**Kick-off: 750 kVA compact substation**

Network companies that supply new housing estates and small factories want a complete outdoor substation that a lorry sets down over a prepared cable pit. It takes power from a 10 kV, 50 Hz cable ring and delivers 400 V three-phase with neutral. We plan 200 a year, at a works cost of no more than €32,000.

**Electrical**
- 750 kVA continuous, Dyn11, temperature rises to IEC 60076 (top liquid, if any, 60 K). Cooling must not depend on an auxiliary supply.
- Voltage adjustable by 5% either way in 2.5% steps, with the power off.
- Fed from either side of the ring or both. The ring must also stay closed with the transformer off. It carries 250 A; the network's fault level is 16 kA.
- 12 kV insulation class, 75 kV impulse.
- Three outgoing feeders of 350 A.

**Connections, all from below**
- Six ring cables, 32 mm in diameter, with 600 A screened elbows (cone D).
- Two cables of 34 to 45 mm for each feeder.

**Site and people**
- It stands beside public footpaths: IP33, -15 to 40 °C, snow of 2 kN/m².
- Staff cleared only for 400 V must not be able to touch 10 kV metal.
- One person does all switching from one long side, pulling no more than 250 N.
- After an overload the crew must restore the transformer on site without dismantling it.

**Size and transport**
- At most 3.3 m long, 1.45 m deep and 2.75 m high over everything, doors shut.
- At most 5.5 t ready for service, in one lift.

We are a transformer and sheet-metal works. Our press brake folds up to 3.2 m, and only two of our welders are certified for leak-tight work.

The designer's answer:

**What the ratings turn into**

750 kVA is 43 A at 10 kV and 1,083 A at 400 V. At a usual 4.5% impedance a 400 V short circuit reaches 1,083/0.045 = 24 kA. The ring's 16 kA has a first peak of about 40 kA. I allow 1,000 W of core loss and 7,200 W of load loss, so 8.2 kW must leave without a fan. At the 5.5 t limit the lift is 54 kN. If two of four lugs take it all, each carries 27 kN.

**One oil tank or three separate units**

A dry transformer with a separate 10 kV switch would avoid oil. But 8.2 kW then goes into the housing's air: for a 20 K rise that is 8,200/(1.2 × 1,005 × 20) = 0.34 m³/s, drawn with its dust and damp past 10 kV parts. I put transformer, ring switch, fuses and tap changer in one sealed tank of mineral oil. The oil insulates, cools and quenches the switch's arc, and one tank also serves the cost aim.

The tank is 1,280 long, 520 deep and 1,950 high. The ring cables have the bay at its left end and the 400 V gear the bay at its right. The controls are on the tank's front.

**Where the cooling surface can stand**

The bare walls offer 2 × (1.28 + 0.52) × 1.95 = 7 m². Even at 10 W/m²K they would run 117 K above the air. I need fins: 27 of them, 390 deep and 1,520 high, give 27 × 2 × 0.39 × 1.52 = 32 m². With an estimated 184 W/K the mean oil rise is 8,200/184 = 45 K.

Fins of that depth on both tank ends would stretch the 2,800 housing to 3,580, over the limit, or take the space of the cable bays. On the front they would block the controls. So they stand at the rear, in a recess open to outside air. They pass the rear eave by about 130, which alone makes the whole 1,298 deep. In 40 °C air their tops can reach 96 °C and burn a passer-by, so a steel mesh guard with openings of 8 closes in their back, sides and underside, at least 50 off them. It stands 300 out from the frame and brings the depth to 85 + 1,000 + 300 = 1,385. Its top is open to let the warm air out, and at 2,250 it is too high to reach over. Its effect on cooling has to be tested.

**Switching the ring at hand speed**

A T-shaped blade that joins any three of four contacts gives every state asked for. The contacts are source A, source B, transformer and one dead one. Four positions, 90° apart, feed from both sources, from A or from B, or pass the ring through with the transformer off.

If the handle moved the blades directly, a hesitant operator would draw a long arc. Instead the handle winds a torsion spring of 12 N·m/rad while two pawls hold the rotor. After a quarter turn a pin lifts a pawl. The spring, preloaded by 45°, gives ½ × 12 × (2.36² − 0.79²) = 30 J, of which friction takes an estimated 19. The handle can wind it by 95° at most, to 12 × 2.44 = 29.3 N·m. Its eye is 130 from its axis, so the greatest pull is 29.3/0.13 = 225 N.

Each phase has two blades of copper-chromium-zirconium, slit into seven fingers an arm, so 14 fingers grip each contact. Tungsten-copper tips and shoes take the arc.

**Fuses and taps that reach into the oil**

An overload fuse must come out without taking off the tank's cover. Three bayonet holders slope up at 35° through the front wall. A carrier unlocks by a quarter turn, is drawn 150 to drain and then comes right out. Current-limiting fuses in series with them, inside the tank, clear faults beyond them. An arc in the ring switch lies ahead of them and could burst the tank, which needs a pressure vent led away from people and sized by a 16 kA arc test.

The high-voltage winding is in two halves, and the tap changer bridges the break. Its five places give 740, 760, 779, 798 and 818 turns, with 10 kV on 779.

**A tank for two certified welders**

Front and both ends are one 6 mm S355 plate with two folds, which saves two tight corner seams of 1,950 each. I test the tank at 50 kPa, above the relief valve's 35. The tallest front panel between rib and rim is 445: 0.05 × 445²/(2 × 6²) = 138 MPa with clamped edges. I estimate up to 210 MPa elsewhere in the walls, still to be tested. The bushings sit in stainless plates, so that no magnetic steel rings a single phase. The fins' ends alone take 27 × 2 × 0.39 = 21 m of tight seam, so I must still work out whether two welders can keep up with 200 tanks a year.

**Carrying 1,083 A**

Copper bars of 50 × 10 leave the windings at 1,083/500 = 2.2 A/mm². Laminated flexibles join the phase bushings to the rack, because tank and rack are separate weldments. A 1,250 A main breaker feeds 60 × 10 busbars and three 630 A breakers set to 400 A. Behind the front doors, two inner doors and a clear shroud cover the live copper; at the rear a clear barrier does. The neutral is earthed at one place only.

**A housing beside a footpath**

A welded tube frame carries 2 mm folded sheet and stands on a base of 140 channel. Stainless sheet would resist rust longer, but the cost aim decides for painted mild steel. Mesh of 2 mm backs the louvres and the ceiling's air slots are 2.4 wide, both under the 2.5 mm probe of IP3X. The roof skin is 2,970 long, so the 3.2 m brake folds it in one piece, with a slope of 12 in 585. Four rafters carry it. I design them for 2.5 kN/m², or 8.7 kN in all.

The lifting lugs are milled S355 forks with two cheeks 20 thick: 27,000/(2 × 20 × 25) = 27 MPa under a 25 pin. Their welds and the channel's web also bear 27,000 × 0.052 = 1,400 N·m, which has still to be worked out.

**Processes that suit 200 a year**

Sheet parts are laser cut and folded, and frames are sawn from stock sections, so most shapes need no tools. The louvres are an exception: 120 a substation makes 24,000 a year, which pays for one small press tool. Door levers and their plates, 1,000 of each a year, are investment cast. Windings, core and resin bushings are our own trade.

Breakers, fuse links, elbows, gauges, meters, hinges, locks, the fins' guard and fasteners are bought.

**Building it up**

1. Weld the base and lay the floors. Weld the tank and test it for leaks.
2. Stack the core, lower the coils, close the top yoke and braze the leads. Dry it all and lower it into the tank.
3. Fit fuses, tap changer, switch and bushings, connect them from above and through two handholes, then close and fill.
4. Bolt down the tank, then the 400 V rack and its bars.
5. Stand the inner partitions loose, lower the housing over everything and bolt them to it through oversize holes.
6. Hang the doors, lower the roof on and bolt it from inside. Fix the guard over the fins with six nuts, and test.

**Check against the brief**

- Size: to be confirmed once the pressure vent and earthing switches have their room. Now 2,970 × 1,385 × 2,500.
- Mass: to be weighed. I estimate 4,000 kg; a piece-by-piece sum comes nearer 4,600. The vent and earthing switches come on top, and the limit is 5,500.
- One lift: to be tested. The pins stand 52 out and the eaves 85, so it needs a spreader that holds the slings clear of the roof.
- 750 kVA and temperature rise: to be tested; estimated top oil 56 K without the fins' guard. The guard's effect and the windings' mean rise, limit 65 K, have to be calculated first. No auxiliary supply is needed: met.
- Dyn11: not shown. The 10 kV lines and the 400 V neutral both join their windings' starts, so the two must be wound in opposite senses; the winding drawings have to say so.
- Voltage steps: met, 5% either way in five places.
- Ring states: met, four positions.
- 250 A ring (I size it for 290 A), 16 kA fault, 75 kV impulse and the 12 kV class's 28 kV for a minute: to be tested. Safety in a 16 kA arc inside the tank: not met until the pressure vent is sized.
- Three feeders: met. Their 350 A: to be tested for heating; the breakers are set to 400 A, and the 30 × 8 tails carry 350/152 = 2.3 A/mm² at their bolt holes.
- Cables: met, with cone D bushings, 32 mm grommets and six glands for 34 to 45 mm.
- No touchable 10 kV metal: met. It holds with the elbows and bayonets in place; the rest is in oil or resin. If one key opened every door, 400 V staff could remove them, so the cable and operating bays have a key of their own.
- Switching from one side: met for the ring switch; not met for the earthing switches, which must be worked from there too. Pull: to be tested, 225 N before the friction of seals and pawls. If that takes more than the 25 N left, the handle's arm must grow.
- Restoring after an overload: met by the bayonets.
- IP33, snow load and -15 to 40 °C: to be tested.
- Cost: not costed; parts and hours must be summed against the €32,000 before release. The shared tank, painted mild steel and stock sections serve it.

Some weak spots remain. A current-limiting fuse, which blows only on a fault inside the tank, is changed through a handhole with the oil let down. The bayonets are about 2 m up and need a hook stick. There is no earthing switch, so cables are earthed at their elbows. This can't stay, as a cable live from its far end could kill: each source needs an earthing switch, interlocked with the ring switch and able to close onto 16 kA. Its room and cost have to be worked out. The blades' stop twists their glass-epoxy shaft with an estimated 110 N·m, which a type test must confirm.

The model that follows has no pressure vent or earthing switches yet. Both hold up its release.

design.py (build123d, millimetres) builds the pieces and their assembly, and ends with product, the parts list, where each made piece names the folder of its shop programs. Its other words: bodies: what moves as one, the first standing still; joins: how the copies of a body hold; joints: a tree, each at 0 in the pose drawn; stops: copies that meet at the end of a range; loops: pins that close a linkage; followers: pushed along until they touch; springs: their two ends; order: each copy with the way it comes from, and how far; show: about six seconds of the product at work; yearly: how many are made in a year; spec: the ratings, loads, sizes and flows of such a product; tools: tool points with their payload; harnesses: wires and cables with their ends, holds and runs, cut to length; fills: oil, gas, sand, potting or vacuum in a vessel, not drawn. Part 1 of 8:

FILE: design.py
"""American-style compact substation, 750 kVA, 10 / 0.4 kV, Dyn11, oil-immersed.

x runs along the front from the left corner, y from the front frame to the rear, z up.
Door 1 opens the HV cable bay, door 2 the operating bay, doors 3 and 4 the LV bay.
A piece that sits on an upright face is built with x to the right, y up and z out of that face.
"""
from contextlib import contextmanager
from copy import deepcopy
from math import acos, asin, atan2, copysign, cos, degrees, dist, hypot, radians, sin, sqrt, tan

from build123d import *


# ---------------------------------------------------------------- sizes: general
LENGTH, DEPTH, EAVE = 2800, 1000, 2410
SHEET, STOUT = 2, 3  # panels; brackets and rack
PANEL_R, ROOF_R = 3, 4  # inside radii of doors and walls, and of the roof
CLEAR = {5: 5.5, 6: 6.6, 8: 9, 10: 11, 12: 13.5, 16: 17.5}  # clearance holes
WIDE_CLEAR = {6: 9, 8: 12, 12: 17.5}  # where two weldments meet
PITCH = {5: 0.8, 6: 1, 8: 1.25, 10: 1.5, 12: 1.75, 16: 2}
G1, G1_PITCH, PORT, PORT_PITCH = 33.25, 2.309, 13.16, 1.337
TAP_DRILL = {5: 4.2, 6: 5, 8: 6.8, 10: 8.5, 12: 10.2, 16: 14, G1: 31, PORT: 11.8}
FLANGE_HEAD = {5: (8, 5.4, 11.8), 6: (10, 6.6, 14.2), 8: (13, 8.1, 18), 10: (15, 9.2, 22.3), 12: (16, 11.5, 26.6), 16: (21, 14.4, 35)}  # flats, height, flange
FLANGE_NUT = {5: (8, 11.8), 6: (10, 14.2), 8: (13, 17.9), 10: (15, 21.8), 12: (18, 26), 16: (24, 34.5)}  # flats, flange
WELD_NUT = (24, 13)  # M16: flats, height
# The conical washer's outside and thickness, the head's flats and height.
BUS_HEAD = {6: (14, 1.5, 10, 4), 8: (18, 2, 13, 5.3), 10: (23, 2.5, 16, 6.4), 12: (29, 3, 18, 7.5)}
BUS_NUT = {6: 5.2, 12: 10.8}  # high, over the same washer
PIVOT_D, PIVOT_L, PIVOT_M = 8, 6, 6  # shoulder screw
RIVET_NUT = (9, 12, 16, 7)  # M6, countersunk: body, head, length, thread
CLINCH_NUT = (8.7, 0.9, 11, 4)  # M6: the shank and its length, the body and its height
RUN, FLOAT, TIGHT = 0.1, 0.2, 0.08  # a shaft is so much under its bore; end play; a press fit
RUN_OUT, UNDERCUT = 2, 1.5  # in pitches: a thread's run-out, and how much thinner its relief is
CAST_R = 1  # inside corners of investment castings
POINT = 0.3  # a drill's point, in diameters

# ---------------------------------------------------------------- sizes: base
SOLE_W, SOLE_T, SOLE_LIP = 80, 15, 14
CHANNEL_H, CHANNEL_W, CHANNEL_T = 140, 60, 8  # rolled channel has a square heel, not a round one
BASE_TOP = SOLE_T + CHANNEL_H
FLOOR_TOP = BASE_TOP + SHEET
BEARER_T, FLOOR_BEARER_T, BEARER_R, BEARER_FLANGE = 8, 6, 10, (-48, 32)
LUG_X, LUG_Z = 120, 72
LUG_PAD, LUG_FORK = (86, 90, 22), (80, 72, 82)  # wide, high, out
LUG_NOTCH, LUG_HOLE, LUG_HOLE_OUT, LUG_R, LUG_CHAMFER = (40, 47, 10), 25, 52, 6, 3
LUG_WAY, LUG_WAY_R = (23, 76), 8  # out from the channel: the fork is open underneath, behind its lip
TEST_X, TEST_Z, TEST_BOSS_D = 545, 128, 40
CAP_D, CAP_OUT, CAP_DEEP, CAP_WALL = 104, 40, 28, 4
HOOD_TOP, HOOD_W, HOOD_DROP, HOOD_Z, HOOD_OUT = 50, 84, 17, 196, 30
FLOOR_INSET = (47, 31)
HV_WINDOW, LV_WINDOW, WINDOW_LAP, WINDOW_SCREWS = (80, 430), (440, 200), 24, 320  # in the floors, under the gland plates

# ---------------------------------------------------------------- sizes: housing and roof
TUBE_D, TUBE_T, TUBE_R, POST_W, SILL_H, MULLION_W = 30, 3, 4, 60, 100, 100
SILL_TOP, HEADER_UNDER = BASE_TOP + SILL_H, EAVE - POST_W
WALL_W, WALL_H = DEPTH - 2 * TUBE_D, EAVE - TUBE_D - BASE_TOP
WALL_Z = BASE_TOP + WALL_H / 2
WALL_FLANGE, WALL_BOLT_IN, WALL_BOLTS = 45, 28, (-80, 110, 300)
LOUVRE_L, LOUVRE_W, LOUVRE_H = 88, 20, 10
LOUVRE_R = (LOUVRE_W ** 2 + LOUVRE_H ** 2) / (2 * LOUVRE_H)  # of the hood's back and ends
LOUVRE_Y, LOUVRE_Z, LOUVRE_PITCH, LOUVRE_COUNT = 560, (712, 1896), (240, 39.5), (3, 10)
SCREEN, MESH_PITCH = (640, 460, 1), 40
CLEAT_X, CLEAT_LEG, CLEAT_L, CLEAT_HOLE = (150, 450, 1150, 1650, 2350, 2650), 30, 50, 17
PARTITION_FLANGE, PARTITION_BOLT, PARTITION_BOLTS = 50, 20, (620, 4)
BULKHEAD_LAP_BOLTS = [(845, 2260), (845, 2360)]  # y and z: over the tank, the bulkhead laps the HV cheek
TAPE_W, TAPE_T, TAPE_GAP = 12, 4, 3  # foam tape round the fin recess, free and squeezed
APRON_Z, APRON_Y = (220, 245, 280), 930  # its brow, root and top; its skirt
FIN_GUARD, FIN_GUARD_Z, FIN_GUARD_LIP = (1310, 2090, 300), BASE_TOP + 5, 34  # over its legs, high, out; its lower edge
GUARD_STUD, GUARD_STUDS, GUARD_MESH = (8, 20), (900, 3), 80  # M8; pitch and count on each side; the mesh as drawn
OVERHANG, ROOF_EDGE, ROOF_RISE = 85, 78, 12
SNOW = 0.0025  # N/mm2 on the roof
ROOF_L, ROOF_W = LENGTH + 2 * OVERHANG, DEPTH + 2 * OVERHANG
ROOF_BOLT_PITCH, SOCKET_WAY, ROOF_PAD, RAFTER_FOOT = 700, 20, (30, 60, 10), 40  # a rafter stands over each pair of bolts
CEILING_T, CEILING_GAP, CEILING_SCREW_PITCH, LAGGING = 1.5, 1, 640, (650, 840, 50)
RAFTER_X = [k * ROOF_BOLT_PITCH / 2 for k in (-3, -1, 1, 3)]
VENT_SLOT, VENT_PITCH, VENT_COUNT, VENT_Y = (60, 2.4), 100, 28, (50, 62, DEPTH + 50, DEPTH + 62)

# ---------------------------------------------------------------- sizes: doors
WIDE, NARROW, DOOR_H, DOOR_Z, DOOR_GAP = 750, 620, 2172, 1298, 8
DOOR_EDGE = (LENGTH - 2 * WIDE - 2 * NARROW - 3 * DOOR_GAP) / 2
DOOR_OUT, DOOR_FLANGE, DOOR_SWING, INNER_OPEN = 25, 17, 100, 85
MULLION_SWING = 96  # doors 2 and 3 stop clear of the sweep of the door beside their hinges
SEAM_1 = DOOR_EDGE + WIDE + DOOR_GAP / 2
SEAM_2 = SEAM_1 + WIDE + DOOR_GAP
SEAM_3 = SEAM_2 + NARROW + DOOR_GAP
HINGE_D, HINGE_L, HINGE_Z = 16, 150, (535, 2113)
HINGE_OUT, HINGE_SIDE = 14, 10  # axis from the frame and from the door's flange
HINGE_PIN, HINGE_LIFT, HINGE_RIB = 10, 22, 6  # an open door lifts off under the eave
DOG, DOG_X, DOG_GAP, HANG_ANGLE = (25, 16, 10), 300, 3, 10  # reach, nose, thick: under the header it keeps a shut door on its pins
SEAL_W, SEAL_R, SEAL_INSET = 40, 10, (22, 12)
SEAL_FOOT, SEAL_WALL, SEAL_CROWN, SEAL_SQUEEZE = 4, 2.5, 1.5, 3
STILE, STILE_T, STILE_R, STILE_INSET = 20, 2, 3, [inset + SEAL_W for inset in SEAL_INSET]  # the gasket lies round the inner frame
STILE_L = DOOR_H - 2 * STILE_INSET[1]
ASTRAGAL_Y, ASTRAGAL_LAP, ASTRAGAL_LIP = (SILL_TOP - DOOR_Z, HEADER_UNDER - DOOR_Z), 54, 30
STAY_W, STAY_T, STAY_PIVOT, STAY_POST, STAY_POST_D = 20, 5, 140, 360, 20  # pivot and post from the hinge
STAY_CATCH, STAY_EYE, STAY_END = (14, 4), (18.5, 14.5), 30  # the post's collar: across, high; the eye that drops over it: long, wide
STAY_BRACKET_T = 6
STAY_Y = STILE / 2 - PIVOT_L - STILE_L / 2  # it hangs under a bracket on the bottom rail
STAY_IN = DOOR_OUT + TUBE_D / 2
BOND_X, BOND_Y, BOND_SEAT = 160, 960, 2  # earth studs: from the hinge, above the door's middle, room for the lug
DOOR_SWITCH_X, DOOR_SWITCH_DROP, SWITCH_ANGLE, SWITCH_ANGLE_BOLTS = 2335, 50, (80, 85), 54  # in the top corner of door 4; the angle: wide, high
LAMP_X, LAMP_L, LAMP_D, LAMP_CAP, LAMP_EAR, LAMP_FOOT = 2000, 320, 32, 30, 20, 3  # behind the header

# ---------------------------------------------------------------- sizes: handle and lock, about the spindle
HANDLE_IN, HANDLE_Z = 122, 1442
PLATE_W, PLATE_Y, PLATE_T = 85, (-212, 50), 6
PLATE_SEAT, PLATE_FOAM = 2, 3  # the gasket, squeezed and free
POCKET_W, POCKET_Y, POCKET_FLOOR, DISH_WALL, DISH_BACK = 58, (-150, 29), -6, 3, -11
LEVER_W, LEVER_Y, LEVER_T, LEVER_LIFT = 54, (-146, 23), 6, 10
LEVER_PIN, LEVER_PIN_AT, LEVER_PIN_L, EAR_W, EAR_R = 5, (12, 0.5), 45, 24, 5
LEVER_PIN_SEAT = 4.98  # a dowel reamer's size: the plain pin is tight in the spindle, and the lever turns on it
HEAD_D, HEAD_TOP, SPINDLE_D, SQUARE, BOSS_D = 54, 6.5, 20, 13, 36
LEVER_UNDER = LEVER_PIN_AT[1] + (HEAD_TOP - LEVER_PIN_AT[1] + (LEVER_Y[1] - LEVER_PIN_AT[0]) * sin(radians(LEVER_LIFT))) / cos(radians(LEVER_LIFT))
EAR_SLOT, EAR_SLOT_FLOOR = ((-EAR_W / 2 - FLOAT, EAR_W / 2 + FLOAT), (LEVER_PIN_AT[0] - 2 * EAR_R, LEVER_PIN_AT[0] + 2 * EAR_R), 3.5), POCKET_FLOOR + 1
HOOK_W, HOOK_L, HOOK_END = 14, 10, -17.5
POP_Y, POP_SEAT, POP_SPRING = -14, -2.5, (8, 0.8, 19, 28, 9)  # a spring is outside, wire, fitted and free length, working coils
KEY_Y, KEY_D, KEY_BEZEL = -177, 22, 34
KEY_FLATS, KEY_HOLE, KEY_BOSS = 20, (22.5, 20.2), 30  # two flats key a lock in its hole; its nut pulls the boss onto the door
TONGUE_W, TONGUE_REACH, TONGUE_SQUARE, TONGUE_Z = 18, 34, 9, DISH_BACK - 0.5
HOOK_FACE = TONGUE_Z - STOUT - FLOAT
CLAMP_Y, CLAMP_W, CLAMP_SEAT = (-45, -105), 76, -14
CAM_T, CAM_R, CAM_REACH, CAM_W, CAM_STOP_R, CRANK = 6, 38, 100, 30, 22, 20
CAM_EDGE, CAM_RAMP, CAM_RAMP_FROM = 2, 10, 50  # the leading edge draws the door in: thickness left, degrees, from the spindle
STOP_PIN, STOP_PIN_OUT = (8, 20), 5
CAM_Z = -DOOR_OUT - TUBE_D
ROD_W, ROD_T, ROD_THROW, GUIDE_Y, GUIDE_W, STRIKE = 20, 5, 20, 1005, 40, (40, 30)
ROD_TIP, ROD_RAMP = 2, 15  # the ramp draws the door onto its seal: thickness left, degrees
ROD_Z = CAM_Z - CAM_T - FLOAT - ROD_T
O_RING, O_GROOVE = (16, 2.5), 3.3
LEAD_IN, LEAD_IN_ANGLE = 3, 20  # for an O-ring, to ISO 3601-2: long, degrees

# ---------------------------------------------------------------- sizes: tank
TANK_L, TANK_W, TANK_H, TANK_T, TANK_R = 1280, 520, 1950, 6, 9
TANK_X, TANK_Y = (SEAM_1 + SEAM_3) / 2, 560
BOTTOM_T, BOTTOM_LIP = 8, 10
SKID, SKID_L, SKID_BOLT = (100, 50, 6), 640, 295
TANK_Z = FLOOR_TOP + SKID[1] + BOTTOM_T
TANK_FRONT, TANK_TOP = TANK_Y - TANK_W / 2, TANK_Z + TANK_H
ROOM_L, ROOM_W = TANK_L - 2 * TANK_T, TANK_W - 2 * TANK_T
# 32 m2 of wetted fins and the walls shed 184 W/K: the oil rises 45 K on the mean and 56 K at the top.
FIN_T, FIN_GAP, FIN_DEPTH, FIN_PITCH, FINS, FIN_H, FIN_RIM = 1.5, 6, 390, 45, 27, 1550, 15
FIN_LAP = 12  # the rear strips lap the fin wall's rims from outside and take its thrust; both edges of each lap are welded
FIN_Z, STRIP_H, FIN_STRAP = TANK_Z + (TANK_H - FIN_H) / 2, (TANK_H - FIN_H) / 2 + FIN_LAP, (FINS * FIN_PITCH - 20, 20, 4)
# At the test pressure of 50 kPa, the S355 walls carry up to 210 MPa, the ribs 140 and the fins 180.
FIN_STAY, FIN_STAYS = (1260, FIN_GAP, FIN_GAP), 2
RIB, RIB_Z = (60, 60, 6), (610, 970, 1330, 1690)
END_RIB, END_RIB_Y, END_RIB_Z = (50, 10), (-240, 245), (610, 920, 1230, 1600)  # out, thick; from the tank's middle; heights
END_RIB_TAIL, END_RIB_SNIPE = (55, 8), 30  # the tail passes the LV rack: long, out
WALL_TIE, WALL_TIE_IN = (80, 6), 2
GIRDER, GIRDER_GAP = (120, 80, 8), 25  # the rear girders are capped and welded all round, so far from the fins' ends
RIM_W, RIM_T, RIM_BOLT_IN, GASKET_T, COVER_T, COVER_BOLTS = 60, 12, 25, 5, 8, (12, 6)
COVER_L, COVER_W = ROOM_L + 2 * RIM_W, ROOM_W + 2 * RIM_W
STOP_W, STOP_ROOM, STOP_SHORT = 8, 2, 40  # steel stops hold the gaskets at their squeeze
# A handhole in each end wall, opened with the oil let down: the HV one is 185 under the lower stems, and the LV one 350 over the
# LV laps and within 550 of every fuse clip.
HANDHOLE, HANDHOLE_AT, HANDHOLE_RIM, LID_BOLTS = (340, 180), ((TANK_Y, 1075), (588, 1755)), 45, (4, 3)
LID_T, LID_BOLT_IN, LID_GASKET_W = 5, 14, 16
FILLER_AT, FILLER_D, FILLER_H = (-450, -120), 50, 25
HOOK_OUT, HOOK_Y, HOOK_Z = 115, 225, 2150  # the lifting eyes stand out past the cover: a sling 30 thick may lean in by 45 degrees
HOOK_HOLE, HOOK_R, HOOK_T, HOOK_FOOT = 36, 42, 15, (30, 145)  # the foot: out, under the hole
EARTH_Z, PAD_D, PAD_H, PAD_Y = 330, 36, 20, 100
EARTH_BAR, EARTH_LINK_T, EARTH_HOLES = (360, 40, 12), 8, (-160, -50, 0, 50, 160)
DRAIN_AT, DRAIN_L, DRAIN_BORE = (1250, 250), 50, 25
LEVEL_AT, LEVEL_CENTRES = (1680, 1895), 254
THERMOMETER_AT, MANOMETER_AT, RELIEF_AT = (1830, 1785), (1830, 2090), (1980, 2090)
SOCKET_D, SOCKET_H, PORT_SEAL = 36, 16, (20.57, 13.74, 2.03)  # bonded seal G1/4
TRAY, TRAY_Z = (440, 180, 25), 1750
NAMEPLATE, NAMEPLATE_AT = (200, 140, 1), (1150, 1150)
STANDOFF_D, STANDOFF_Z, STANDOFF_THREAD = 30, -55, 23  # bosses inside the front wall
STANDOFF_SPIGOT, STANDOFF_SEAT = 12, 31  # holes cut with those of the glands place them; their seats in the latch ring
RELIEF_D, RELIEF_H, RELIEF_BORE, RELIEF_SEAT, RELIEF_TAIL, RELIEF_VENT, RELIEF_LIFT = 28, 45, 8, 8, 15, 6, 5
RELIEF_HEX, RELIEF_CAP_HEX, RELIEF_CAP = 30, (27, 4), (22, 8, 1.5)  # the cap's thread: diameter, length, pitch
POPPET_D, POPPET_T, POPPET_STEM, POPPET_L, POPPET_EYE, POPPET_SEAL, POPPET_SEAT, PULL_RING = 18, 4, 6, 48, 44, 2, 14, 30
RELIEF_SPRING = (13, 1, RELIEF_H - RELIEF_CAP[1] - RELIEF_SEAT - POPPET_SEAL - POPPET_T, 38, 11)  # 6.9 N: opens at 35 kPa
# The oil stands at z 1855 at 20 C, still covers the bayonet links at -20 C, and stands at 1965 when it has swollen by 8%.
# The tank is shut at 40 C, so that its gas stays between -35 and +35 kPa.
OIL_LITRES = 880

# ---------------------------------------------------------------- sizes: core and coils
PACKETS = ((220, 33), (200, 56), (170, 77), (130, 94), (80, 107))  # strip width, half the stack: 1.61 T at 12.8 V a turn
LIMB_PITCH, WINDOW_H, CORE_SHEET = 410, 560, 0.27
YOKE_H, STACK = PACKETS[0][0], PACKETS[-1][1]
YOKE_RISE = (WINDOW_H + YOKE_H) / 2
FOOT, FOOT_PIN, FOOT_PIN_Y, FOOT_SINK, FOOT_PAD_T = (100, (-180, 230), 14), 20, 205, 35, 8
CORE_Z = TANK_Z + FOOT[2] + FOOT_PAD_T + YOKE_H + WINDOW_H / 2
BEAM, BEAM_L, LINER_T, LINER_L = (200, 70, 8), 1160, 3, 900  # yoke clamps
BEAM_OUTER = WINDOW_H / 2 + YOKE_H + FOOT_PAD_T
BEAM_INNER, BEAM_Y, BEAM_HOLE_Y = BEAM_OUTER - BEAM[0], STACK + LINER_T, 148
YOKE_STUD_X, YOKE_STUD_L, TIE_ROD_L = 540, 280, 875
BRACE, BRACE_HOLES, BRACE_LUG = (90, 40, 8), (555, 607), (45, 60, 12)
CORE_EYE, CORE_EYE_HOLE, CORE_EYE_X = (70, 50, 12), 24, 280
COIL_H, HZ = 480, 50
LV_TURNS, LV_FOIL, LV_VOLTS, LV_AMPS = 18, (450, 0.9), 231, 1083
# The HV winding has two halves, and the tap changer bridges the break between them. Its studs go by turns to the inner half
# at 370, 390 and 409 turns and to the outer at 370, 389 and 409: that gives 740, 760, 779, 798 and 818, with 10 kV on 779.
HV_TURNS, HV_STRIP, HV_AMPS = 409, (5, 2), 25
FORMER_R, LV_R, BARRIER_R, HV_INNER_R, HV_R = (117, 120), (125, 144), (154, 157), (162, 177), (182, 197)  # 4.8% impedance, rated 4.5
DUCT_STRIP, DUCT_STRIPS, DUCT_PAPER = 10, 12, 0.5  # oil rises over both faces of each winding
BAR_W, BAR_T, BAR_EDGE = 50, 10, 4  # the bars in the coils have round edges
COIL_FLAT, COIL_CORNER = 5, (57, 110)  # at the rear the turns run flat over the LV leads: so much further out, round these centres
HV_FLAT = COIL_FLAT + BAR_T  # barrier and HV winding stand off the finish lead too: the main gap is 18 all round
LIMB_WEDGE, PHASE_BARRIER = (60, 6), (3, 240)
BLOCK, BLOCK_X, BLOCK_Y = (60, 100), 97, (-130, 140)  # each bears on all three windings
LEAD_RAIL, LEAD_RAIL_Y, LEAD_RAIL_BOLT, LEAD_BOARD_T, LEAD_BOARD_TIES = (1060, 30, 15), 173, (450, 168), 6, (55, -55)
LEAD_RAIL_Z = (BEAM_INNER + BEAM[2], BEAM_OUTER - BEAM[2])  # inside the flanges of the upper front clamp
LEAD_FRAME, LEAD_FRAME_AT, LEAD_LEG, LEAD_SPACER = (40, 12), (TANK_X + 20, 1380), 120, 10  # bar and legs: wide, thick
LANE, LANE_DROP, LASH_HOLE = 25, 70, 9  # HV leads lie so far apart, and so far under the frame's bar
TAP_LANE_SHIFT = (0, 45, 45)  # from each coil's middle: the tap leads pass between the wall bosses as the core is lowered
RISER_X, RISER_Y, RISER_LAP, COIL_LEAD_JOG, COIL_LEAD_H = 32, 215, 60, 44, 180
# At 50 kA peak, two leads push apart with 7.8 kN/m and two runs with 3.6 kN/m.
COMB_L, COMB_Y, COMB_ROOT, BAR_SLOT, SLOT_R = 1020, (158, 242), 200, BAR_W + 0.6, 4.5
RUN_CLEAT, RUN_CLEAT_X, RUN_CLEAT_Y, RUN_CLEAT_FOOT = (95, 25), 71, (-185, -154, 225), 53  # high, thick; from a limb; toe, front, rear
NUT_PLATE = (70, 40, 12)  # brazed under the end of each run, so that no loose nut is handled over the coils
FLEX_FOIL, FLEX_SLOT = 0.2, 6  # runs and incomers are packs of foil, press-welded but for 100 loose beside the bushing

# ---------------------------------------------------------------- sizes: bushings and HV cable bay
WELL_HOLE, WELL_CIRCLE, WELL_STUD_L = 65, 111, 35
NECK_D, NECK_L, COLLAR_D, FLANGE_D, FLANGE_Z, RING_D, RING_T = 63, 50, 76, 92, (4, 18), 135, 5
LAND_D = 72  # seats on the plate, and holds the gasket at its squeeze
CONE_FOOT, CONE_TIP, CONE_L, CONE_Z, CONE_THREAD = 52.1, 39.9, 81, 45, 29  # cone D, 600 A deadbreak, M16
STEM_D, STEM_IN, STEM_STUD, STEM_KNURL = 25, 60, 30, (-35, -10)
HV_PITCH, HV_Z, CABLE_OUT, CABLE_D, ELBOW_LEG = 70, (1720, 1350), 155, 32, 220
HV_SPOTS = [(TANK_Y + (k - 2.5) * HV_PITCH, HV_Z[k % 2]) for k in range(6)]
LV_Y, LV_Z, NEUTRAL_Z = (450, 590, 730), 1330, 1470
LV_SPOTS = [*((y, LV_Z) for y in LV_Y), (LV_Y[2], NEUTRAL_Z)]
SEAT_T, SEAT_RIM, SEAT_WINDOW = 6, 69, 45  # stainless plates, so that no steel rings one phase
SEAT_X = TANK_L / 2 + SEAT_T
NEMA, NEMA_HOLE, SPADE, SPADE_AT, LV_COLLAR = 44.45, 14.25, 76, 122, 60  # NEMA pad 4, with the stock drill for 9/16 inch
BAR_END, SPADE_IN = (20, 60), 150  # bar end 50: holes from the end
SPADE_KEY = (10, 3)  # a notch in each edge keys the spade in the resin: wide, deep
CLEAT_Z, CLEAT_BLOCK, CLEAT_BOLTS, CABLE_RAIL = 700, (450, 40, 25), (-210, 0, 210), (480, 90, 8)
SCREEN_TIE_Y = -32
PARKING, PARKING_RISE, PARKING_SLOT = (70, 80, 25), 140, 20  # over each bushing; with the cleat undone, the cable draws up from its loop in the pit
GROMMET_HOLE = 40
INDICATOR_Y, INDICATOR_Z = 165, [z - 160 for z in HV_Z]  # one for each source
INDICATOR_TIE, INDICATOR_EARTH = (250, 35), (100, -140)  # y, and z from the indicator
TEST_POINT, TEST_POINT_D = (45, 80), 24  # from a bushing
TIE_HOLE, TIE_HOLE_AT = 7, (18, -32)  # the leads of the test points are tied under the parking stands

# ---------------------------------------------------------------- sizes: load switch and tap changer
SWITCH_AT, TAP_AT = (1100, 1535), (1380, 1535)
GLAND_D, GLAND_OUT, GLAND_SPIGOT, GLAND_IN, SHAFT_D, SHAFT_SEALS = 50, 25, 40, -8, 20, (2, 14)
HUB_D, HUB_T, CROSS_PIN = 40, 20, 6
HUB_Z = GLAND_OUT + FLOAT
SHAFT_END = HUB_Z + HUB_T
SWITCH_ARM, SWITCH_ARM_Z, EYE_D, EYE_BORE, BLEND = 130, (60, 70), 48, 28, 8
SWITCH_DIAL, SWITCH_TICK, SWITCH_TICK_R = (240, 60, 1), (50, 6), 85
# Two pawls lock the rotor to a tooth of the latch ring while the handle winds the spring, either way, from 9 to 28 N m.
# After a quarter turn the trip pin lifts a pawl; 29 J, against 19 of friction (22 N m on the contacts at 0.2), throw the blades
# to the next tooth at 3 m/s.
DRIVER_D, DRIVER_Z, STAR_D, STAR_Z, MECH_Z, ROTOR_FLOAT = 120, (-57, -52), 172, (-73, -65), (-81, -76), 1.5
PILOT_D, PILOT_END, ARBOR_D, JOURNAL_END, BUSH_D = 14, -72, 30, -15, 42
FORK_D, SWITCH_FORK, TAP_FORK = 32, (-108, -83), (-90, -65)
SWITCH_STEP, WIND_UP, WIND_PIN, WIND_PIN_R = 90, 95, 8, 44  # at the end of its slot the trip pin drives blades that stick
COIL_R, COIL_WIRE, COIL_TURNS, COIL_PITCH, COIL_LEG, COIL_PRELOAD = 48, 6.5, 5, 6.8, 85, 45  # 12 N m a radian, 1050 MPa
DRUM, ANCHOR_D, ANCHOR_SPIGOT, ANCHOR_R = (82, 76, 42), 14, 10, (60, 76)  # the driver's post and the wheel's
LATCH_RING_T, LATCH_BORE, TOOTH_R, TOOTH_PLAY = 25, 196, 88, 0.5
PAWL_T, PAWL_AT, PAWL_PIN, PAWL_BOSS, PAWL_REACH, PAWL_LIFT = 6, (46, 59), 14, 24, 50, 17
E_CLIP, PIVOT_TOP = (12, 23, 1.3, 10.2), -55  # groove, outside, thickness, mouth
PAWL_NOSE = [(8, 8), (-35.7, 40.4), (-41.5, 20), (-31, -1), (0, -7)]  # from the pivot
PAWL_TAIL = [(-10, 0), (-10, -31), (-15, -45), (-6.5, -91, 2), (1, -90, 2), (11, 0)]
DETENT_SPRING, DETENT_AT, DETENT_BLOCK = (6, 0.9, 27, 33, 14), (24, 38), (66, (30, 48))
DECK, DECK_T, DECK_BORE, DECK_PITCH, TIE_R, SPACER_D = 250, 8, 184, 80, 108, 20
CONTACT_W, CONTACT_T, CONTACT_R, CONTACT_BOLTS, LINK_KNEE, LINK_SLOT = 30, 6, (70, 157), (112, 142), (32, 35), 4
SHOE_R, SHOE_W, SHOE_BEVEL, ARC_TIP = (65, 90), 42, (5, 2), (26, 6)  # the arc is struck and drawn between these, which are tungsten-copper
# A contact is gripped by 14 fingers, each with 11 N. At the ring's 40 kA peak the two blades attract each other with 12 N more on a finger,
# against 3 N of blow-off; a spot then drops 0.27 V, and silver melts at 0.37.
BLADE_T, BLADE_R, BLADE_HUB, BLADE_FINGERS, BLADE_SLIT, SLIT_FROM = 5, 84, 56, 7, 0.8, 37
BLADE_PAD_R, BLADE_RELIEF, BLADE_SPACER_T, SLEEVE_D, SLEEVE_FLOAT = 74, 0.4, 6, 32, 0.5
BAR_SQ, BAR_R, BAR_BORE = 20, 3, 26  # insulating shafts
FORK_GAP = BAR_SQ + RUN
ROTOR_BORE = 10  # the mandrel on which the switch's shaft is wound
DECK_Z = [-140 - k * DECK_PITCH for k in range(4)]  # rear faces; the last is the end plate
PINCH_R, PINCH_D, PINCH_HEAD, BLADE_SPRING = 26, 10, (14, 2), (18, 2.5, 20, 29, 4)  # 234 N at the centre of the three tips
PINCH_L = 2 * BLADE_T + CONTACT_T + BLADE_SPRING[2]
JOURNAL_D, THRUST_D, TIE_STUD_L, TIE_STUD_OUT, TIE_NUT_H = 36, 44, (370, 285), 25, 20
THRUST_Z = DECK_Z[3] + 30
TAP_DECK, TAP_TIES, TAP_R, TAP_STEP = (170, 140), ((-70, -35), (70, -35)), 50, 30
TAP_DECK_Z = [STANDOFF_Z + DECK_T - (k + 1) * DECK_PITCH for k in range(3)]  # front faces
TAP_HEAD, BRIDGE, BRIDGE_STEM, BRIDGE_SPRING, TAP_ARM_T = (14, 4), (36, 4), 8, (12, 1.4, 14, 19, 4), 12
TAP_ARM_Z, TAP_TAIL = TAP_HEAD[1] + BRIDGE[1] + BRIDGE_SPRING[2], DECK_T + 14
TAP_NECK, TAP_SHOULDER = 11, DECK_T + 1
DIAL_D, DIAL_T, DIAL_Z, TAP_STOP_R, TAP_LEVER_W, TAP_LEVER_L = 150, 5, GLAND_OUT - 1, 40, 24, 140
INDEX_R, INDEX_HOLE, INDEX_PITCH, INDEX_STROKE = 55, 6.5, 1.5, 6

# ---------------------------------------------------------------- sizes: fuses
BAYONET_X, BAYONET_Z, BAYONET_TILT, BAYONET_SLOT = (1000, 1150, 1300), 1890, 35, (66, 50)
BAYONET_DRIP, BAYONET_DRAW = 150, 490  # drawn part way to let the oil run off, then right out
NOZZLE_D, NOZZLE_BORE, NOZZLE_OUT, NOZZLE_SEAL, NOZZLE_FLANGE, NOZZLE_CIRCLE = 70, 50, 110, 5, (120, 10), 96
HOLDER_D, HOLDER_BORE, HOLDER_Z, HOLDER_COLLAR, HOLDER_STEP, LATCH_Z = 48, 30, (-330, 160), 122, 80, 145  # the mouth is above the hot oil
HOLDER_PILOT, HOLDER_LAND, HOLDER_KEY = (49.6, 20), 54, (58, 26, 8)  # the land stops on the nozzle; the key: across, to its flat, high
HOLDER_SEAT, LATCH_SLOT, OIL_WAY, OIL_WAY_Z = NOZZLE_OUT + 0.8 * NOZZLE_SEAL, 10, 10, (-236, -40)
CARRIER_D, CARRIER_SPIGOT, CARRIER_END, PLUG_Z, GRIP_TOP = 20, 16, LATCH_Z + 12, (100, 125), 166
LINK_D, LINK_Z, LINK_CAP, LINK_THREAD, LINK_BORE = 28, (-285, -155), 30, 24, 28.5
FINGER_W, FINGER_EYE, FINGER_REACH, FINGER_SEAT, FINGER_WINDOW, WINDOW_R = 14, 20, 30, 21, (12, 40), 4  # the window is measured from the stud
LINK_CAP_Z = (LINK_Z[0] + LINK_CAP / 2, LINK_Z[1] - LINK_CAP / 2)
FUSE_CONTACT_Z, FUSE_CONTACT_HEX, FUSE_CONTACT_L = [z - FINGER_REACH for z in LINK_CAP_Z], (17, 16), 32
FINGER_SET, CONTACT_WALL, CONTACT_WELL = 0.7, 3, 11
PLUG_D = (26, 31.5)  # at its ends and in its middle
FINGER_FLAT = (FUSE_CONTACT_Z[0] - FINGER_WINDOW[0], FUSE_CONTACT_Z[1] + FINGER_WINDOW[1] + WINDOW_R)
BOARD, BOARD_ARM, BOARD_AT, BOARD_BOLTS, BACKUP_PITCH = (450, 320), (380, 75), (1770, 1590), (200, 105), 105
BOARD_EAR = (310, 30)
ARM_LASH, EAR_LASH, EDGE_LASH = (-345, (BOARD[1] - BOARD_ARM[1]) / 2), (270, (BOARD_EAR[1] - BOARD[1]) / 2), (-40, 12)
BACKUP_BODY, BACKUP_D, BACKUP_CAP = 292, 53, (45, 33)  # HV fuse 292
CLIP_T, CLIP_W, CLIP_AXIS, CLIP_TAB = 0.8, 28, 38, 32
CLIP_R, CLIP_WRAP, CLIP_KNEE, CLIP_THROAT, CLIP_MOUTH = 22.3, 30, 18, 53, (21, 58)
CLIP_PRELOAD, BAIL_PRELOAD, FINGER_PRELOAD = 4, 8, 3  # degrees past their places: a jaw presses with 9 N, and 75 with its bail; a finger with 20
BAIL_W, BAIL_R, BAIL_TIP, BAIL_NOSE, BAIL_BACK = 24, 3.2, (23, 46), 17, 68
CLIP_X = (BACKUP_BODY + BACKUP_CAP[1]) / 2

# ---------------------------------------------------------------- sizes: LV rack
RACK_X, RACK_W, RACK_Y, RACK_TOP, RACK_FLANGES = 2427, 620, (100, 363), 1950, (35, 70)
RACK_IN = RACK_W - 2 * STOUT
RACK_BOLT_X, RACK_BOLT_Y, RACK_FOOT = 280, (160, 300), (50, 200, 6)
FLOOR_BEARER_X = (560, TANK_X, RACK_X - RACK_BOLT_X, RACK_X + RACK_BOLT_X)
SHELF_Z, SHELF_Y, PLATE_Y_AT, PLATE_LIP, TAPPED_T = 1130, (125, 295), 196, 30, 5
MAIN_X, MAIN_BACK, MAIN, MAIN_FASCIA, MAIN_FEET, POLE_PITCH = RACK_X + 85, 305, (276, 300, 200), (220, 220, 37), (304, 120), 70
TERMINAL_T, TERMINAL_L, LOAD_SIDE_Z = 15, 85, 1205
LAP_Y = MAIN_BACK + TERMINAL_L - sum(BAR_END)  # where the bars on the main breaker end
LINK_W, CT, CT_X, CT_LUG = 80, (115, 130, 30), 2310, (12, 20)
BUS_L, BUS_H, BUS_Z, BUS_POST, INSULATOR_H = 560, 60, (1040, 930, 820), 262, 50
BUS_BACK = RACK_Y[1] - STOUT - INSULATOR_H
DROPPER_Y, DROPPER_JOG, TAIL, TAIL_DROP = 425, 55, (30, 8), 52
FEEDER, FEEDER_Z, FEEDER_PITCH, FEEDER_POLE, FEEDER_SCREWS = (140, 255, 110), 600, 170, 45, (45, 180)
FEEDER_PAD_Y, FEEDER_PAD_Z, FEEDER_PLATE_H = 113.5, 37, 280
CONTROL_Z, CONTROL_PLATE_H, DIN_L, DIN_SCREW, DIN_MOUTH = 1700, 260, 380, 175, 20
DIN_CASE = {"Rail end clip": (9.5, 46, 28, 20, 0), "Rail terminal": (6.2, 47.7, 42, 31.5, 1), "Phase relay": (36, 90, 66, 44, 3),
            "Control breaker": (53.4, 85, 68, 44, 3), "Surge protector": (54, 90, 66, 44, 3),
            "Lamp breaker": (35.6, 85, 68, 44, 2)}  # wide, high, deep, shoulder, poles
DIN_GROUPS = {-160: ["Rail terminal"] * 7, -40: ["Phase relay", "Control breaker", "Surge protector", "Lamp breaker"]}  # from the rail's middle
FEED_Y, CT_BLOCK, METER_BLOCK, TRIP_BLOCK, TRIP_BLOCK_AT = 405, (40, 10, 20), (40, 15, 12), (30, 10, 20), (-110, 170)
GUARD_SWITCH, GUARD_SWITCH_AT, GUARD_SWITCH_M = (17.5, 49, 24), (21, 1045), (12, 1)
RACK_BOND_X = 2170  # the earth link's bolt, on a bare patch of the left side's rear flange
GUARD_BUSH, GUARD_PLUNGER, GUARD_STROKE = 13, 7, 3
NEUTRAL_Y, NEUTRAL_X, NEUTRAL_POSTS, NEUTRAL_WAYS, NEUTRAL_FEED_Y = 845, (2150, 2700), (2330, 2670), (2420, 2500, 2580), 800
STAND_H, STAND_FOOT, STAND_BOLT_Y = 220, 68, 865
GLAND_Y, GLAND_PITCH, GLAND_HOLE = 200, 100, 63.3  # gland hole M63: each 400 A feeder leaves in two cables of 4 x 120 mm2
INNER_W, INSTRUMENT_DOOR_Z, GUARD_DOOR_Z, INNER_HINGE_IN = 595, (1110, 1945), (290, 1102), 150
INNER_X = RACK_X + RACK_W / 2 - 2 * HINGE_SIDE - INNER_W / 2
LATCH_IN, BUFFER_IN, INNER_BOND = 50, 15, (70, 50)
METER, METER_CUT, METER_DEEP, METER_PITCH, METER_Z = 72, 68, 45, 100, 1820  # meter 72 in its cut-out
METER_DIAL, METER_PIVOT, METER_SCALE = 62, 22, 42
TIE_BAR, TIE_RAIL_Y, TIE_ARM_X, TIE_ARM_L, TIE_Z, TIE_SLOT = (40, 4), 335, 2385, 330, 1536, (8, 4, 18)  # slots: long, wide, pitch
BARRIER, BARRIER_Y, BARRIER_Z, BARRIER_PITCH = (510, 1500, 4), 921, 1150, 700
BARRIER_BRACKET, BARRIER_BOLT = (45, 74, 30, 6), 30
SHROUD_T, SHROUD_Y, SHROUD_GAP, SHROUD_HOLE, SHROUD_RAIL, SHROUD_BOLTS = 4, 290, 2, 26, (55, 700, 6), (526, 600)
TAP_FUSE = (26, 75, 9)  # a holder on each incomer: across, high, its stud
SELECTOR_AT, SELECTOR_BARREL, SELECTOR_BLOCK, SELECTOR_BLOCK_Z, SELECTOR_MOUTH = (150, 1580), 20, 44, (-60, -12), -25

# ---------------------------------------------------------------- sizes: wiring
LINE_WIRE, PHASE_WIRE, CREPE = "16 mm2 white PTFE", "10 mm2 white PTFE", "brown sleeve"  # under oil, in tubes of crepe paper
FEED_WIRE, CURRENT_WIRE, VOLTAGE_WIRE = "10 mm2 black flex", "2.5 mm2 grey flex", "1.5 mm2 black flex"
NEUTRAL_WIRE, LAMP_WIRE, LAMP_NEUTRAL = "10 mm2 blue flex", "1.5 mm2 brown flex", "1.5 mm2 blue flex"
MAIN_BOND, SCREEN_BOND, DOOR_BOND, CURRENT_EARTH = (f"{area} mm2 green-yellow flex" for area in (70, 16, 6, 2.5))
LINE_AMPS, RING_AMPS, CT_AMPS, CONTROL_AMPS = 43.3, 290, 4.5, 0.1
LEAD_LIFT, LOOM_LIFT = 5, 8  # from a face to the middle of one or two wires, and of a bundle
LEAD_DROP, START_ANGLE, START_RISE = 40, 214, 32  # the finish leaves a winding under its top, and the start its top face
TAP_PITCH, TAP_RISE = 14, 57  # so do the taps
TAP_FAN, TAP_FAN_RISE, TAP_TIE_Y, TAP_LANE_Z = 95, 5, -57, 1400
HOLDER_TIES = (-120, -145, -170)
TIE_MOUNT_H, LOOM_Y, UPPER_TIES, LOWER_TIES, LOOP_X, DOOR_LOOM_Z = 6, 100, (-82, 10, 130), (-225, -65), 235, 1745
SIDE_TIE_Y, SIDE_TIE_Z, ARM_TIES, RAIL_TIE_X, FEED_TIE_X = 170, (1250, 1500), (144, 0, -126), -90, 81
PLATE_STUDS, SILL_PAD = ((-50, 50), (165, 50)), (700, 210)
BOND_L, LOOM_LOOP = 330, 330  # loops at the hinges
LAMP_PLATE_AT, LAMP_RACK_AT, LAMP_WALL_Y, LAMP_WALL_Z = (275, 100), (240, 1925), 70, (2060, 2280)
LAMP_LOOM_X, LAMP_LOOM_Z, NEUTRAL_TIES = (2690, 2530, 2370, 2215), 2390, (108, -54)
TERMINAL_REACH, WIRE_BEND, MAIN_BOND_BEND = {"ring": 11, "ferrule": 5, "screw": 2}, 14, 37

# ---------------------------------------------------------------- features, for use inside BuildPart
CUT, KEEP, THROUGH = Mode.SUBTRACT, Mode.INTERSECT, (-4000, 4000)
XY, XZ, YZ = Plane.XY, Plane.XZ, Plane.YZ
SIDES, PHASES, CENTRE = (-1, 1), (-1, 0, 1), [(0, 0)]


def about(size, middle=0):
    return middle - size / 2, middle + size / 2


def mid(span):
    return (span[0] + span[1]) / 2


def row(pitch, count, middle=0):
    return [middle + (k - (count - 1) / 2) * pitch for k in range(count)]


def grid(xs, ys):
    return [(x, y) for x in xs for y in ys]


def corners(wide, high):
    return grid(about(wide), about(high))


def border(wide, high, counts):
    """Evenly spaced places round a rectangle."""
    xs, ys = row(wide / (counts[0] - 1), counts[0]), row(high / (counts[1] - 1), counts[1])
    return grid(xs, about(high)) + grid(about(wide), ys[1:-1])


def polar(radius, angle):
    return radius * cos(radians(angle)), radius * sin(radians(angle))


def raise_sketch(sketch, span, plane, mode):
    extrude(plane.offset(min(span)) * sketch, abs(span[1] - span[0]), dir=plane.z_dir, mode=mode)


def block(xs, ys, zs, r=0, at=CENTRE, plane=XY, mode=Mode.ADD):
    with BuildSketch() as outline:
        with Locations(*[(x + mid(xs), y + mid(ys)) for x, y in at]):
            size = abs(xs[1] - xs[0]), abs(ys[1] - ys[0])
            RectangleRounded(*size, r) if r else Rectangle(*size)
    raise_sketch(outline.sketch, zs, plane, mode)


def rounds(d, span, at=CENTRE, plane=XY, mode=Mode.ADD):
    with BuildSketch() as circles:
        with Locations(*at):
            Circle(d / 2)
    raise_sketch(circles.sketch, span, plane, mode)


def holes(d, at=CENTRE, span=THROUGH, plane=XY):
    rounds(d, span, at, plane, CUT)


def blind_hole(d, mouth, end, at=(0, 0)):
    """Drilled along z; the drill's point lies beyond the end."""
    holes(d, [at], (mouth, end))
    with Locations(Plane((*at, end), z_dir=(0, 0, end - mouth))):
        Cone(d / 2, 0, POINT * d, align=(Align.CENTER, Align.CENTER, Align.MIN), mode=CUT)


def blind_thread(d, mouth, end):
    holes(d, span=(mouth, end))
    blind_hole(TAP_DRILL[d], mouth, end + copysign(RUN_OUT * PITCH[d], end - mouth))


def bevel(d, z, size=0.5):
    """Chamfers the round edge of that diameter at that height."""
    chamfer([e for e in edges().filter_by(GeomType.CIRCLE) if abs(2 * e.radius - d) + (e.arc_center - Vector(0, 0, z)).length < 0.001], size)


def neck(d, span):
    """A groove or a thread's relief, down to that diameter."""
    turned([(d, span[0]), (4 * d, span[0]), (4 * d, span[1]), (d, span[1])], CUT)


def stud(d, shoulder, tip, pitch=None):
    """A threaded end, with its lead-in and the relief at its shoulder."""
    pitch = pitch or PITCH[d]
    root, step = d - UNDERCUT * pitch, copysign(pitch, tip - shoulder)
    relief = shoulder + RUN_OUT * step
    turned([(0, shoulder), (root, shoulder), (root, relief), (d, relief), (d, tip - step / 2), (d - pitch, tip), (0, tip)])


def blend(r):
    """Rounds the inside corners that run along z."""
    fillet([e for e in edges().filter_by(Axis.Z) if e.is_interior], r)


def cove(z, r):
    """Rounds the inside corners that lie at that height."""
    fillet([e for e in edges().filter_by(XY).filter_by_position(Axis.Z, *about(0.002, z)) if e.is_interior], r)


def obround(length, width, span, at=CENTRE, angle=0, plane=XY, mode=Mode.ADD):
    with BuildSketch() as slots:
        with Locations(*at):
            SlotOverall(length, width, rotation=angle)
    raise_sketch(slots.sketch, span, plane, mode)


def arc_slot(radius, start, sweep, pin):
    """A slot in which a pin swings through sweep and meets both ends."""
    short = degrees(FLOAT / radius)
    with BuildSketch() as slot:
        SlotArc(Edge.make_circle(radius, start_angle=start + short, end_angle=start + sweep - short), pin + 2 * FLOAT)
    raise_sketch(slot.sketch, THROUGH, XY, CUT)


def hexagon(flats, span, at=CENTRE, mode=Mode.ADD):
    with BuildSketch() as outline:
        with Locations(*at):
            RegularPolygon(flats / 2, 6, major_radius=False)
    raise_sketch(outline.sketch, span, XY, mode)


def prism(points, span, plane=XY, mode=Mode.ADD):
    """A polygon, extruded; a third number in a point is that corner's radius."""
    with BuildSketch() as outline:
        Polygon(*[p[:2] for p in points], align=None)
        for x, y, r in (p for p in points if len(p) == 3):
            fillet(outline.vertices().sort_by_distance((x, y, 0))[0], r)
    raise_sketch(outline.sketch, span, plane, mode)


def turned(profile, mode=Mode.ADD):
    """A profile of (diameter, z), revolved about z."""
    with BuildSketch(XZ) as half:
        Polygon(*[(d / 2, z) for d, z in profile], align=None)
    revolve(half.sketch, Axis.Z, mode=mode)


def folded(path, t, span, plane=XY, r=None):
    """Bent sheet or bar. The path is one face, corner to corner; the metal lies to its left; r, or a corner's third number, is the inside radius."""
    radii, path = [p[2] if len(p) == 3 else r or t for p in path], [Vector(p[:2]) for p in path]
    ways = [(b - a).normalized() for a, b in zip(path, path[1:])]
    face, back = [], []
    for p, r, come, go in zip(path, radii, ways[:1] + ways, ways + ways[-1:]):
        q = p + Vector(0, 0, 1).cross(come + go) * (t / (1 + come.dot(go)))
        turn = come.cross(go).Z
        face.append((p.X, p.Y, r + t * (turn > 0)) if turn else (p.X, p.Y))
        back.append((q.X, q.Y, r + t * (turn < 0)) if turn else (q.X, q.Y))
    prism(face + back[::-1], span, plane)


def pan(wide, high, deep, t=SHEET, closed=True):
    """A panel with its face on z = 0, four flanges toward -z and relieved corners; if closed, the flanges meet behind the reliefs."""
    relief, gap = PANEL_R + t + 0.5, t + 0.3
    for plane, across, along in ((XZ, wide, high), (YZ, high, wide)):
        folded([(across / 2, -deep), (across / 2, 0), (-across / 2, 0), (-across / 2, -deep)], t, about(along - 2 * relief), plane, PANEL_R)
        if closed:
            block(about(t), (-deep, -relief), about(along - 2 * gap), at=grid(about(across - t), [0]), plane=plane)


def box_tube(wide, high, length, wall=TUBE_T, r=TUBE_R):
    """Hollow section along x."""
    block(about(wide), about(high), about(length), r, plane=YZ)
    block(about(wide - 2 * wall), about(high - 2 * wall), THROUGH, r - wall, plane=YZ, mode=CUT)


def channel(high, wide, wall, length):
    """Channel along x, its back on y = 0 and its flanges toward +y."""
    block(about(length), (0, wide), about(high))
    block(THROUGH, (wall, wide), about(high - 2 * wall), mode=CUT)


def seal_grooves(heights):
    for z in heights:
        neck(O_RING[0], about(O_GROOVE, z))


def lead_in(d, mouth, deep=LEAD_IN, way=-1):
    """The cone that eases an O-ring into a bore, down or up along z."""
    slope, end = 2 * tan(radians(LEAD_IN_ANGLE)), mouth + way * deep
    turned([(0, mouth), (d + slope * LEAD_IN, mouth), (d + slope * (LEAD_IN - deep), end), (0, end)], CUT)


def flat(wide, high, thick, hole=0, at=CENTRE, r=0):
    """A plain plate or flat bar standing on z = 0."""
    with BuildPart() as plate:
        block(about(wide), about(high), (0, thick), r)
        if hole:
            holes(hole, at)
    return plate.part

def ring(outside, bore, length):
    """A disc, ring or tube standing on z = 0."""
    with BuildPart() as tube:
        rounds(outside, (0, length))
        if bore:
            holes(bore)
    return tube.part


def coil_spring(outside, wire, fitted, *_):
    return ring(outside, outside - 2 * wire, fitted)  # the coils are drawn as a tube


# ---------------------------------------------------------------- pieces: base
def base_channel(length, tapped):
    with BuildPart() as side:
        channel(CHANNEL_H, CHANNEL_W, CHANNEL_T, length)
        half = length / 2
        prism([(-half, 0), (half, 0), (half - CHANNEL_W, CHANNEL_W), (CHANNEL_W - half, CHANNEL_W)], THROUGH, mode=KEEP)
        holes(8, tapped, (0, CHANNEL_H))
    return side.part


def make_long_channel():
    return base_channel(LENGTH, [(x - LENGTH / 2, TUBE_D + CLEAT_HOLE) for x in CLEAT_X])


def make_end_channel():
    return base_channel(DEPTH, grid(WALL_BOLTS, [WALL_BOLT_IN]))


def make_long_sole():
    return flat(LENGTH + 2 * SOLE_LIP, SOLE_W, SOLE_T)


def make_end_sole():
    return flat(DEPTH + 2 * SOLE_LIP - 2 * SOLE_W, SOLE_W, SOLE_T)


def bearer(thick, hole, ys):
    """A folded channel whose web runs on between the flanges of the long channels; its top is z = 0."""
    web, tip = BEARER_FLANGE
    bend = BEARER_R + thick + 1
    with BuildPart() as member:
        folded([(tip, 0), (web, 0), (web, -CHANNEL_H), (tip, -CHANNEL_H)], thick, about(DEPTH - 2 * CHANNEL_W), XZ, BEARER_R)
        block((web, web + thick), about(DEPTH - 2 * CHANNEL_T), (bend - CHANNEL_H, -bend))
        holes(hole, [(0, y - DEPTH / 2) for y in ys], (-thick, 0))
    return member.part


def make_tank_bearer():
    return bearer(BEARER_T, CLEAR[16], about(2 * SKID_BOLT, TANK_Y))


def make_floor_bearer():
    return bearer(FLOOR_BEARER_T, 8, (*RACK_BOLT_Y, STAND_BOLT_Y))


def make_lifting_lug():
    """A fork on a pad, with a cross hole for the sling's pin and room all round the pin for an eye 16 thick."""
    low = (LUG_PAD[0] - LUG_FORK[0] - LUG_PAD[1]) / 2
    top = low + LUG_FORK[1]
    with BuildPart() as lug:
        block(about(LUG_PAD[0]), about(LUG_PAD[1]), (0, LUG_PAD[2]), LUG_R)
        block(about(LUG_FORK[0]), (low, top), (0, LUG_FORK[2]), LUG_R)
        chamfer(lug.edges().group_by(Axis.Z)[-1], LUG_CHAMFER)
        block(about(LUG_NOTCH[0]), (top - LUG_NOTCH[1], LUG_PAD[1]), (LUG_PAD[2], LUG_FORK[2]), LUG_NOTCH[2], mode=CUT)
        block(about(LUG_NOTCH[0]), LUG_WAY, THROUGH, LUG_WAY_R, plane=XZ, mode=CUT)
        holes(LUG_HOLE, [(0, LUG_HOLE_OUT)], plane=YZ)
    return lug.part


def make_earth_test_boss():
    with BuildPart() as boss:
        rounds(TEST_BOSS_D, (0, CAP_OUT - CAP_WALL))
        bevel(TEST_BOSS_D, CAP_OUT - CAP_WALL, 1)
        blind_thread(8, CAP_OUT - CAP_WALL, CAP_OUT - CAP_WALL - 16)
    return boss.part


def make_earth_test_cap():
    with BuildPart() as cap:
        rounds(CAP_D, (-CAP_DEEP, 0))
        fillet(cap.edges().group_by(Axis.Z)[-1], CAP_WALL)
        holes(CAP_D - 2 * CAP_WALL, span=(-CAP_DEEP, -CAP_WALL))
        holes(CLEAR[8])
    return cap.part


def make_rain_hood():
    with BuildPart() as hood:
        folded([(HOOD_W / 2, -HOOD_DROP), (HOOD_TOP / 2, 0), (-HOOD_TOP / 2, 0), (-HOOD_W / 2, -HOOD_DROP)], STOUT, (0, HOOD_OUT))
    return hood.part


HV_ENTRY, LV_ENTRY = (TANK_X - SEAT_X - CABLE_OUT, TANK_Y), (RACK_X, GLAND_Y)
HV_ENTRIES = [(HV_ENTRY[0], y) for y, _ in HV_SPOTS]
LV_GLANDS = grid(row(FEEDER_PITCH, 3), about(GLAND_PITCH))
HV_PLATE_SCREWS, LV_PLATE_SCREWS = corners(HV_WINDOW[0] + WINDOW_LAP, WINDOW_SCREWS), corners(WINDOW_SCREWS, LV_WINDOW[1] + WINDOW_LAP)
FLOOR_BOLTS = grid(FLOOR_BEARER_X, (*RACK_BOLT_Y, STAND_BOLT_Y))
CLEAT_Y = (TUBE_D + CLEAT_HOLE, DEPTH - TUBE_D - CLEAT_HOLE)


def floor(xs, entry, window, screws):
    """A floor plate about the tank's middle, with holes for the cleats and one skid, and a window for the cables."""
    def local(spots):
        return [(x - TANK_X, y - TANK_Y) for x, y in spots if xs[0] < x < xs[1]]

    with BuildPart() as plate:
        block(xs, (FLOOR_INSET[1], DEPTH - FLOOR_INSET[1]), (0, SHEET), at=[(-TANK_X, -TANK_Y)])
        holes(WIDE_CLEAR[8], local(grid(CLEAT_X, CLEAT_Y)))
        holes(CLEAR[8], local(FLOOR_BOLTS))
        holes(CLEAR[16], local(grid(about(2 * LIMB_PITCH, TANK_X), about(2 * SKID_BOLT, TANK_Y))))
        block(about(window[0]), about(window[1]), THROUGH, 10, local([entry]), mode=CUT)
        holes(CLINCH_NUT[0], local([(entry[0] + x, entry[1] + y) for x, y in screws]))
    return plate.part


def make_hv_floor():
    return floor((FLOOR_INSET[0], TANK_X), HV_ENTRY, HV_WINDOW, HV_PLATE_SCREWS)


def make_lv_floor():
    return floor((TANK_X, LENGTH - FLOOR_INSET[0]), LV_ENTRY, LV_WINDOW, LV_PLATE_SCREWS)


def make_hv_gland_plate():
    """One of two halves that close round the cables; they are aluminium, so that no steel rings one phase."""
    with BuildPart() as half:
        block((0, HV_WINDOW[0] / 2 + WINDOW_LAP), about(HV_WINDOW[1] + 2 * WINDOW_LAP), (0, SHEET))
        holes(GROMMET_HOLE, grid([0], row(HV_PITCH, 6)))
        holes(CLEAR[6], HV_PLATE_SCREWS)
    return half.part


def make_lv_gland_plate():
    with BuildPart() as plate:
        block(*(about(size + 2 * WINDOW_LAP) for size in LV_WINDOW), (0, STOUT), 5)
        holes(GLAND_HOLE, LV_GLANDS)
        holes(CLEAR[6], LV_PLATE_SCREWS)
    return plate.part


# ---------------------------------------------------------------- pieces: housing
def frame_tube(high, length):
    with BuildPart() as tube:
        box_tube(TUBE_D, high, length)
    return tube.part
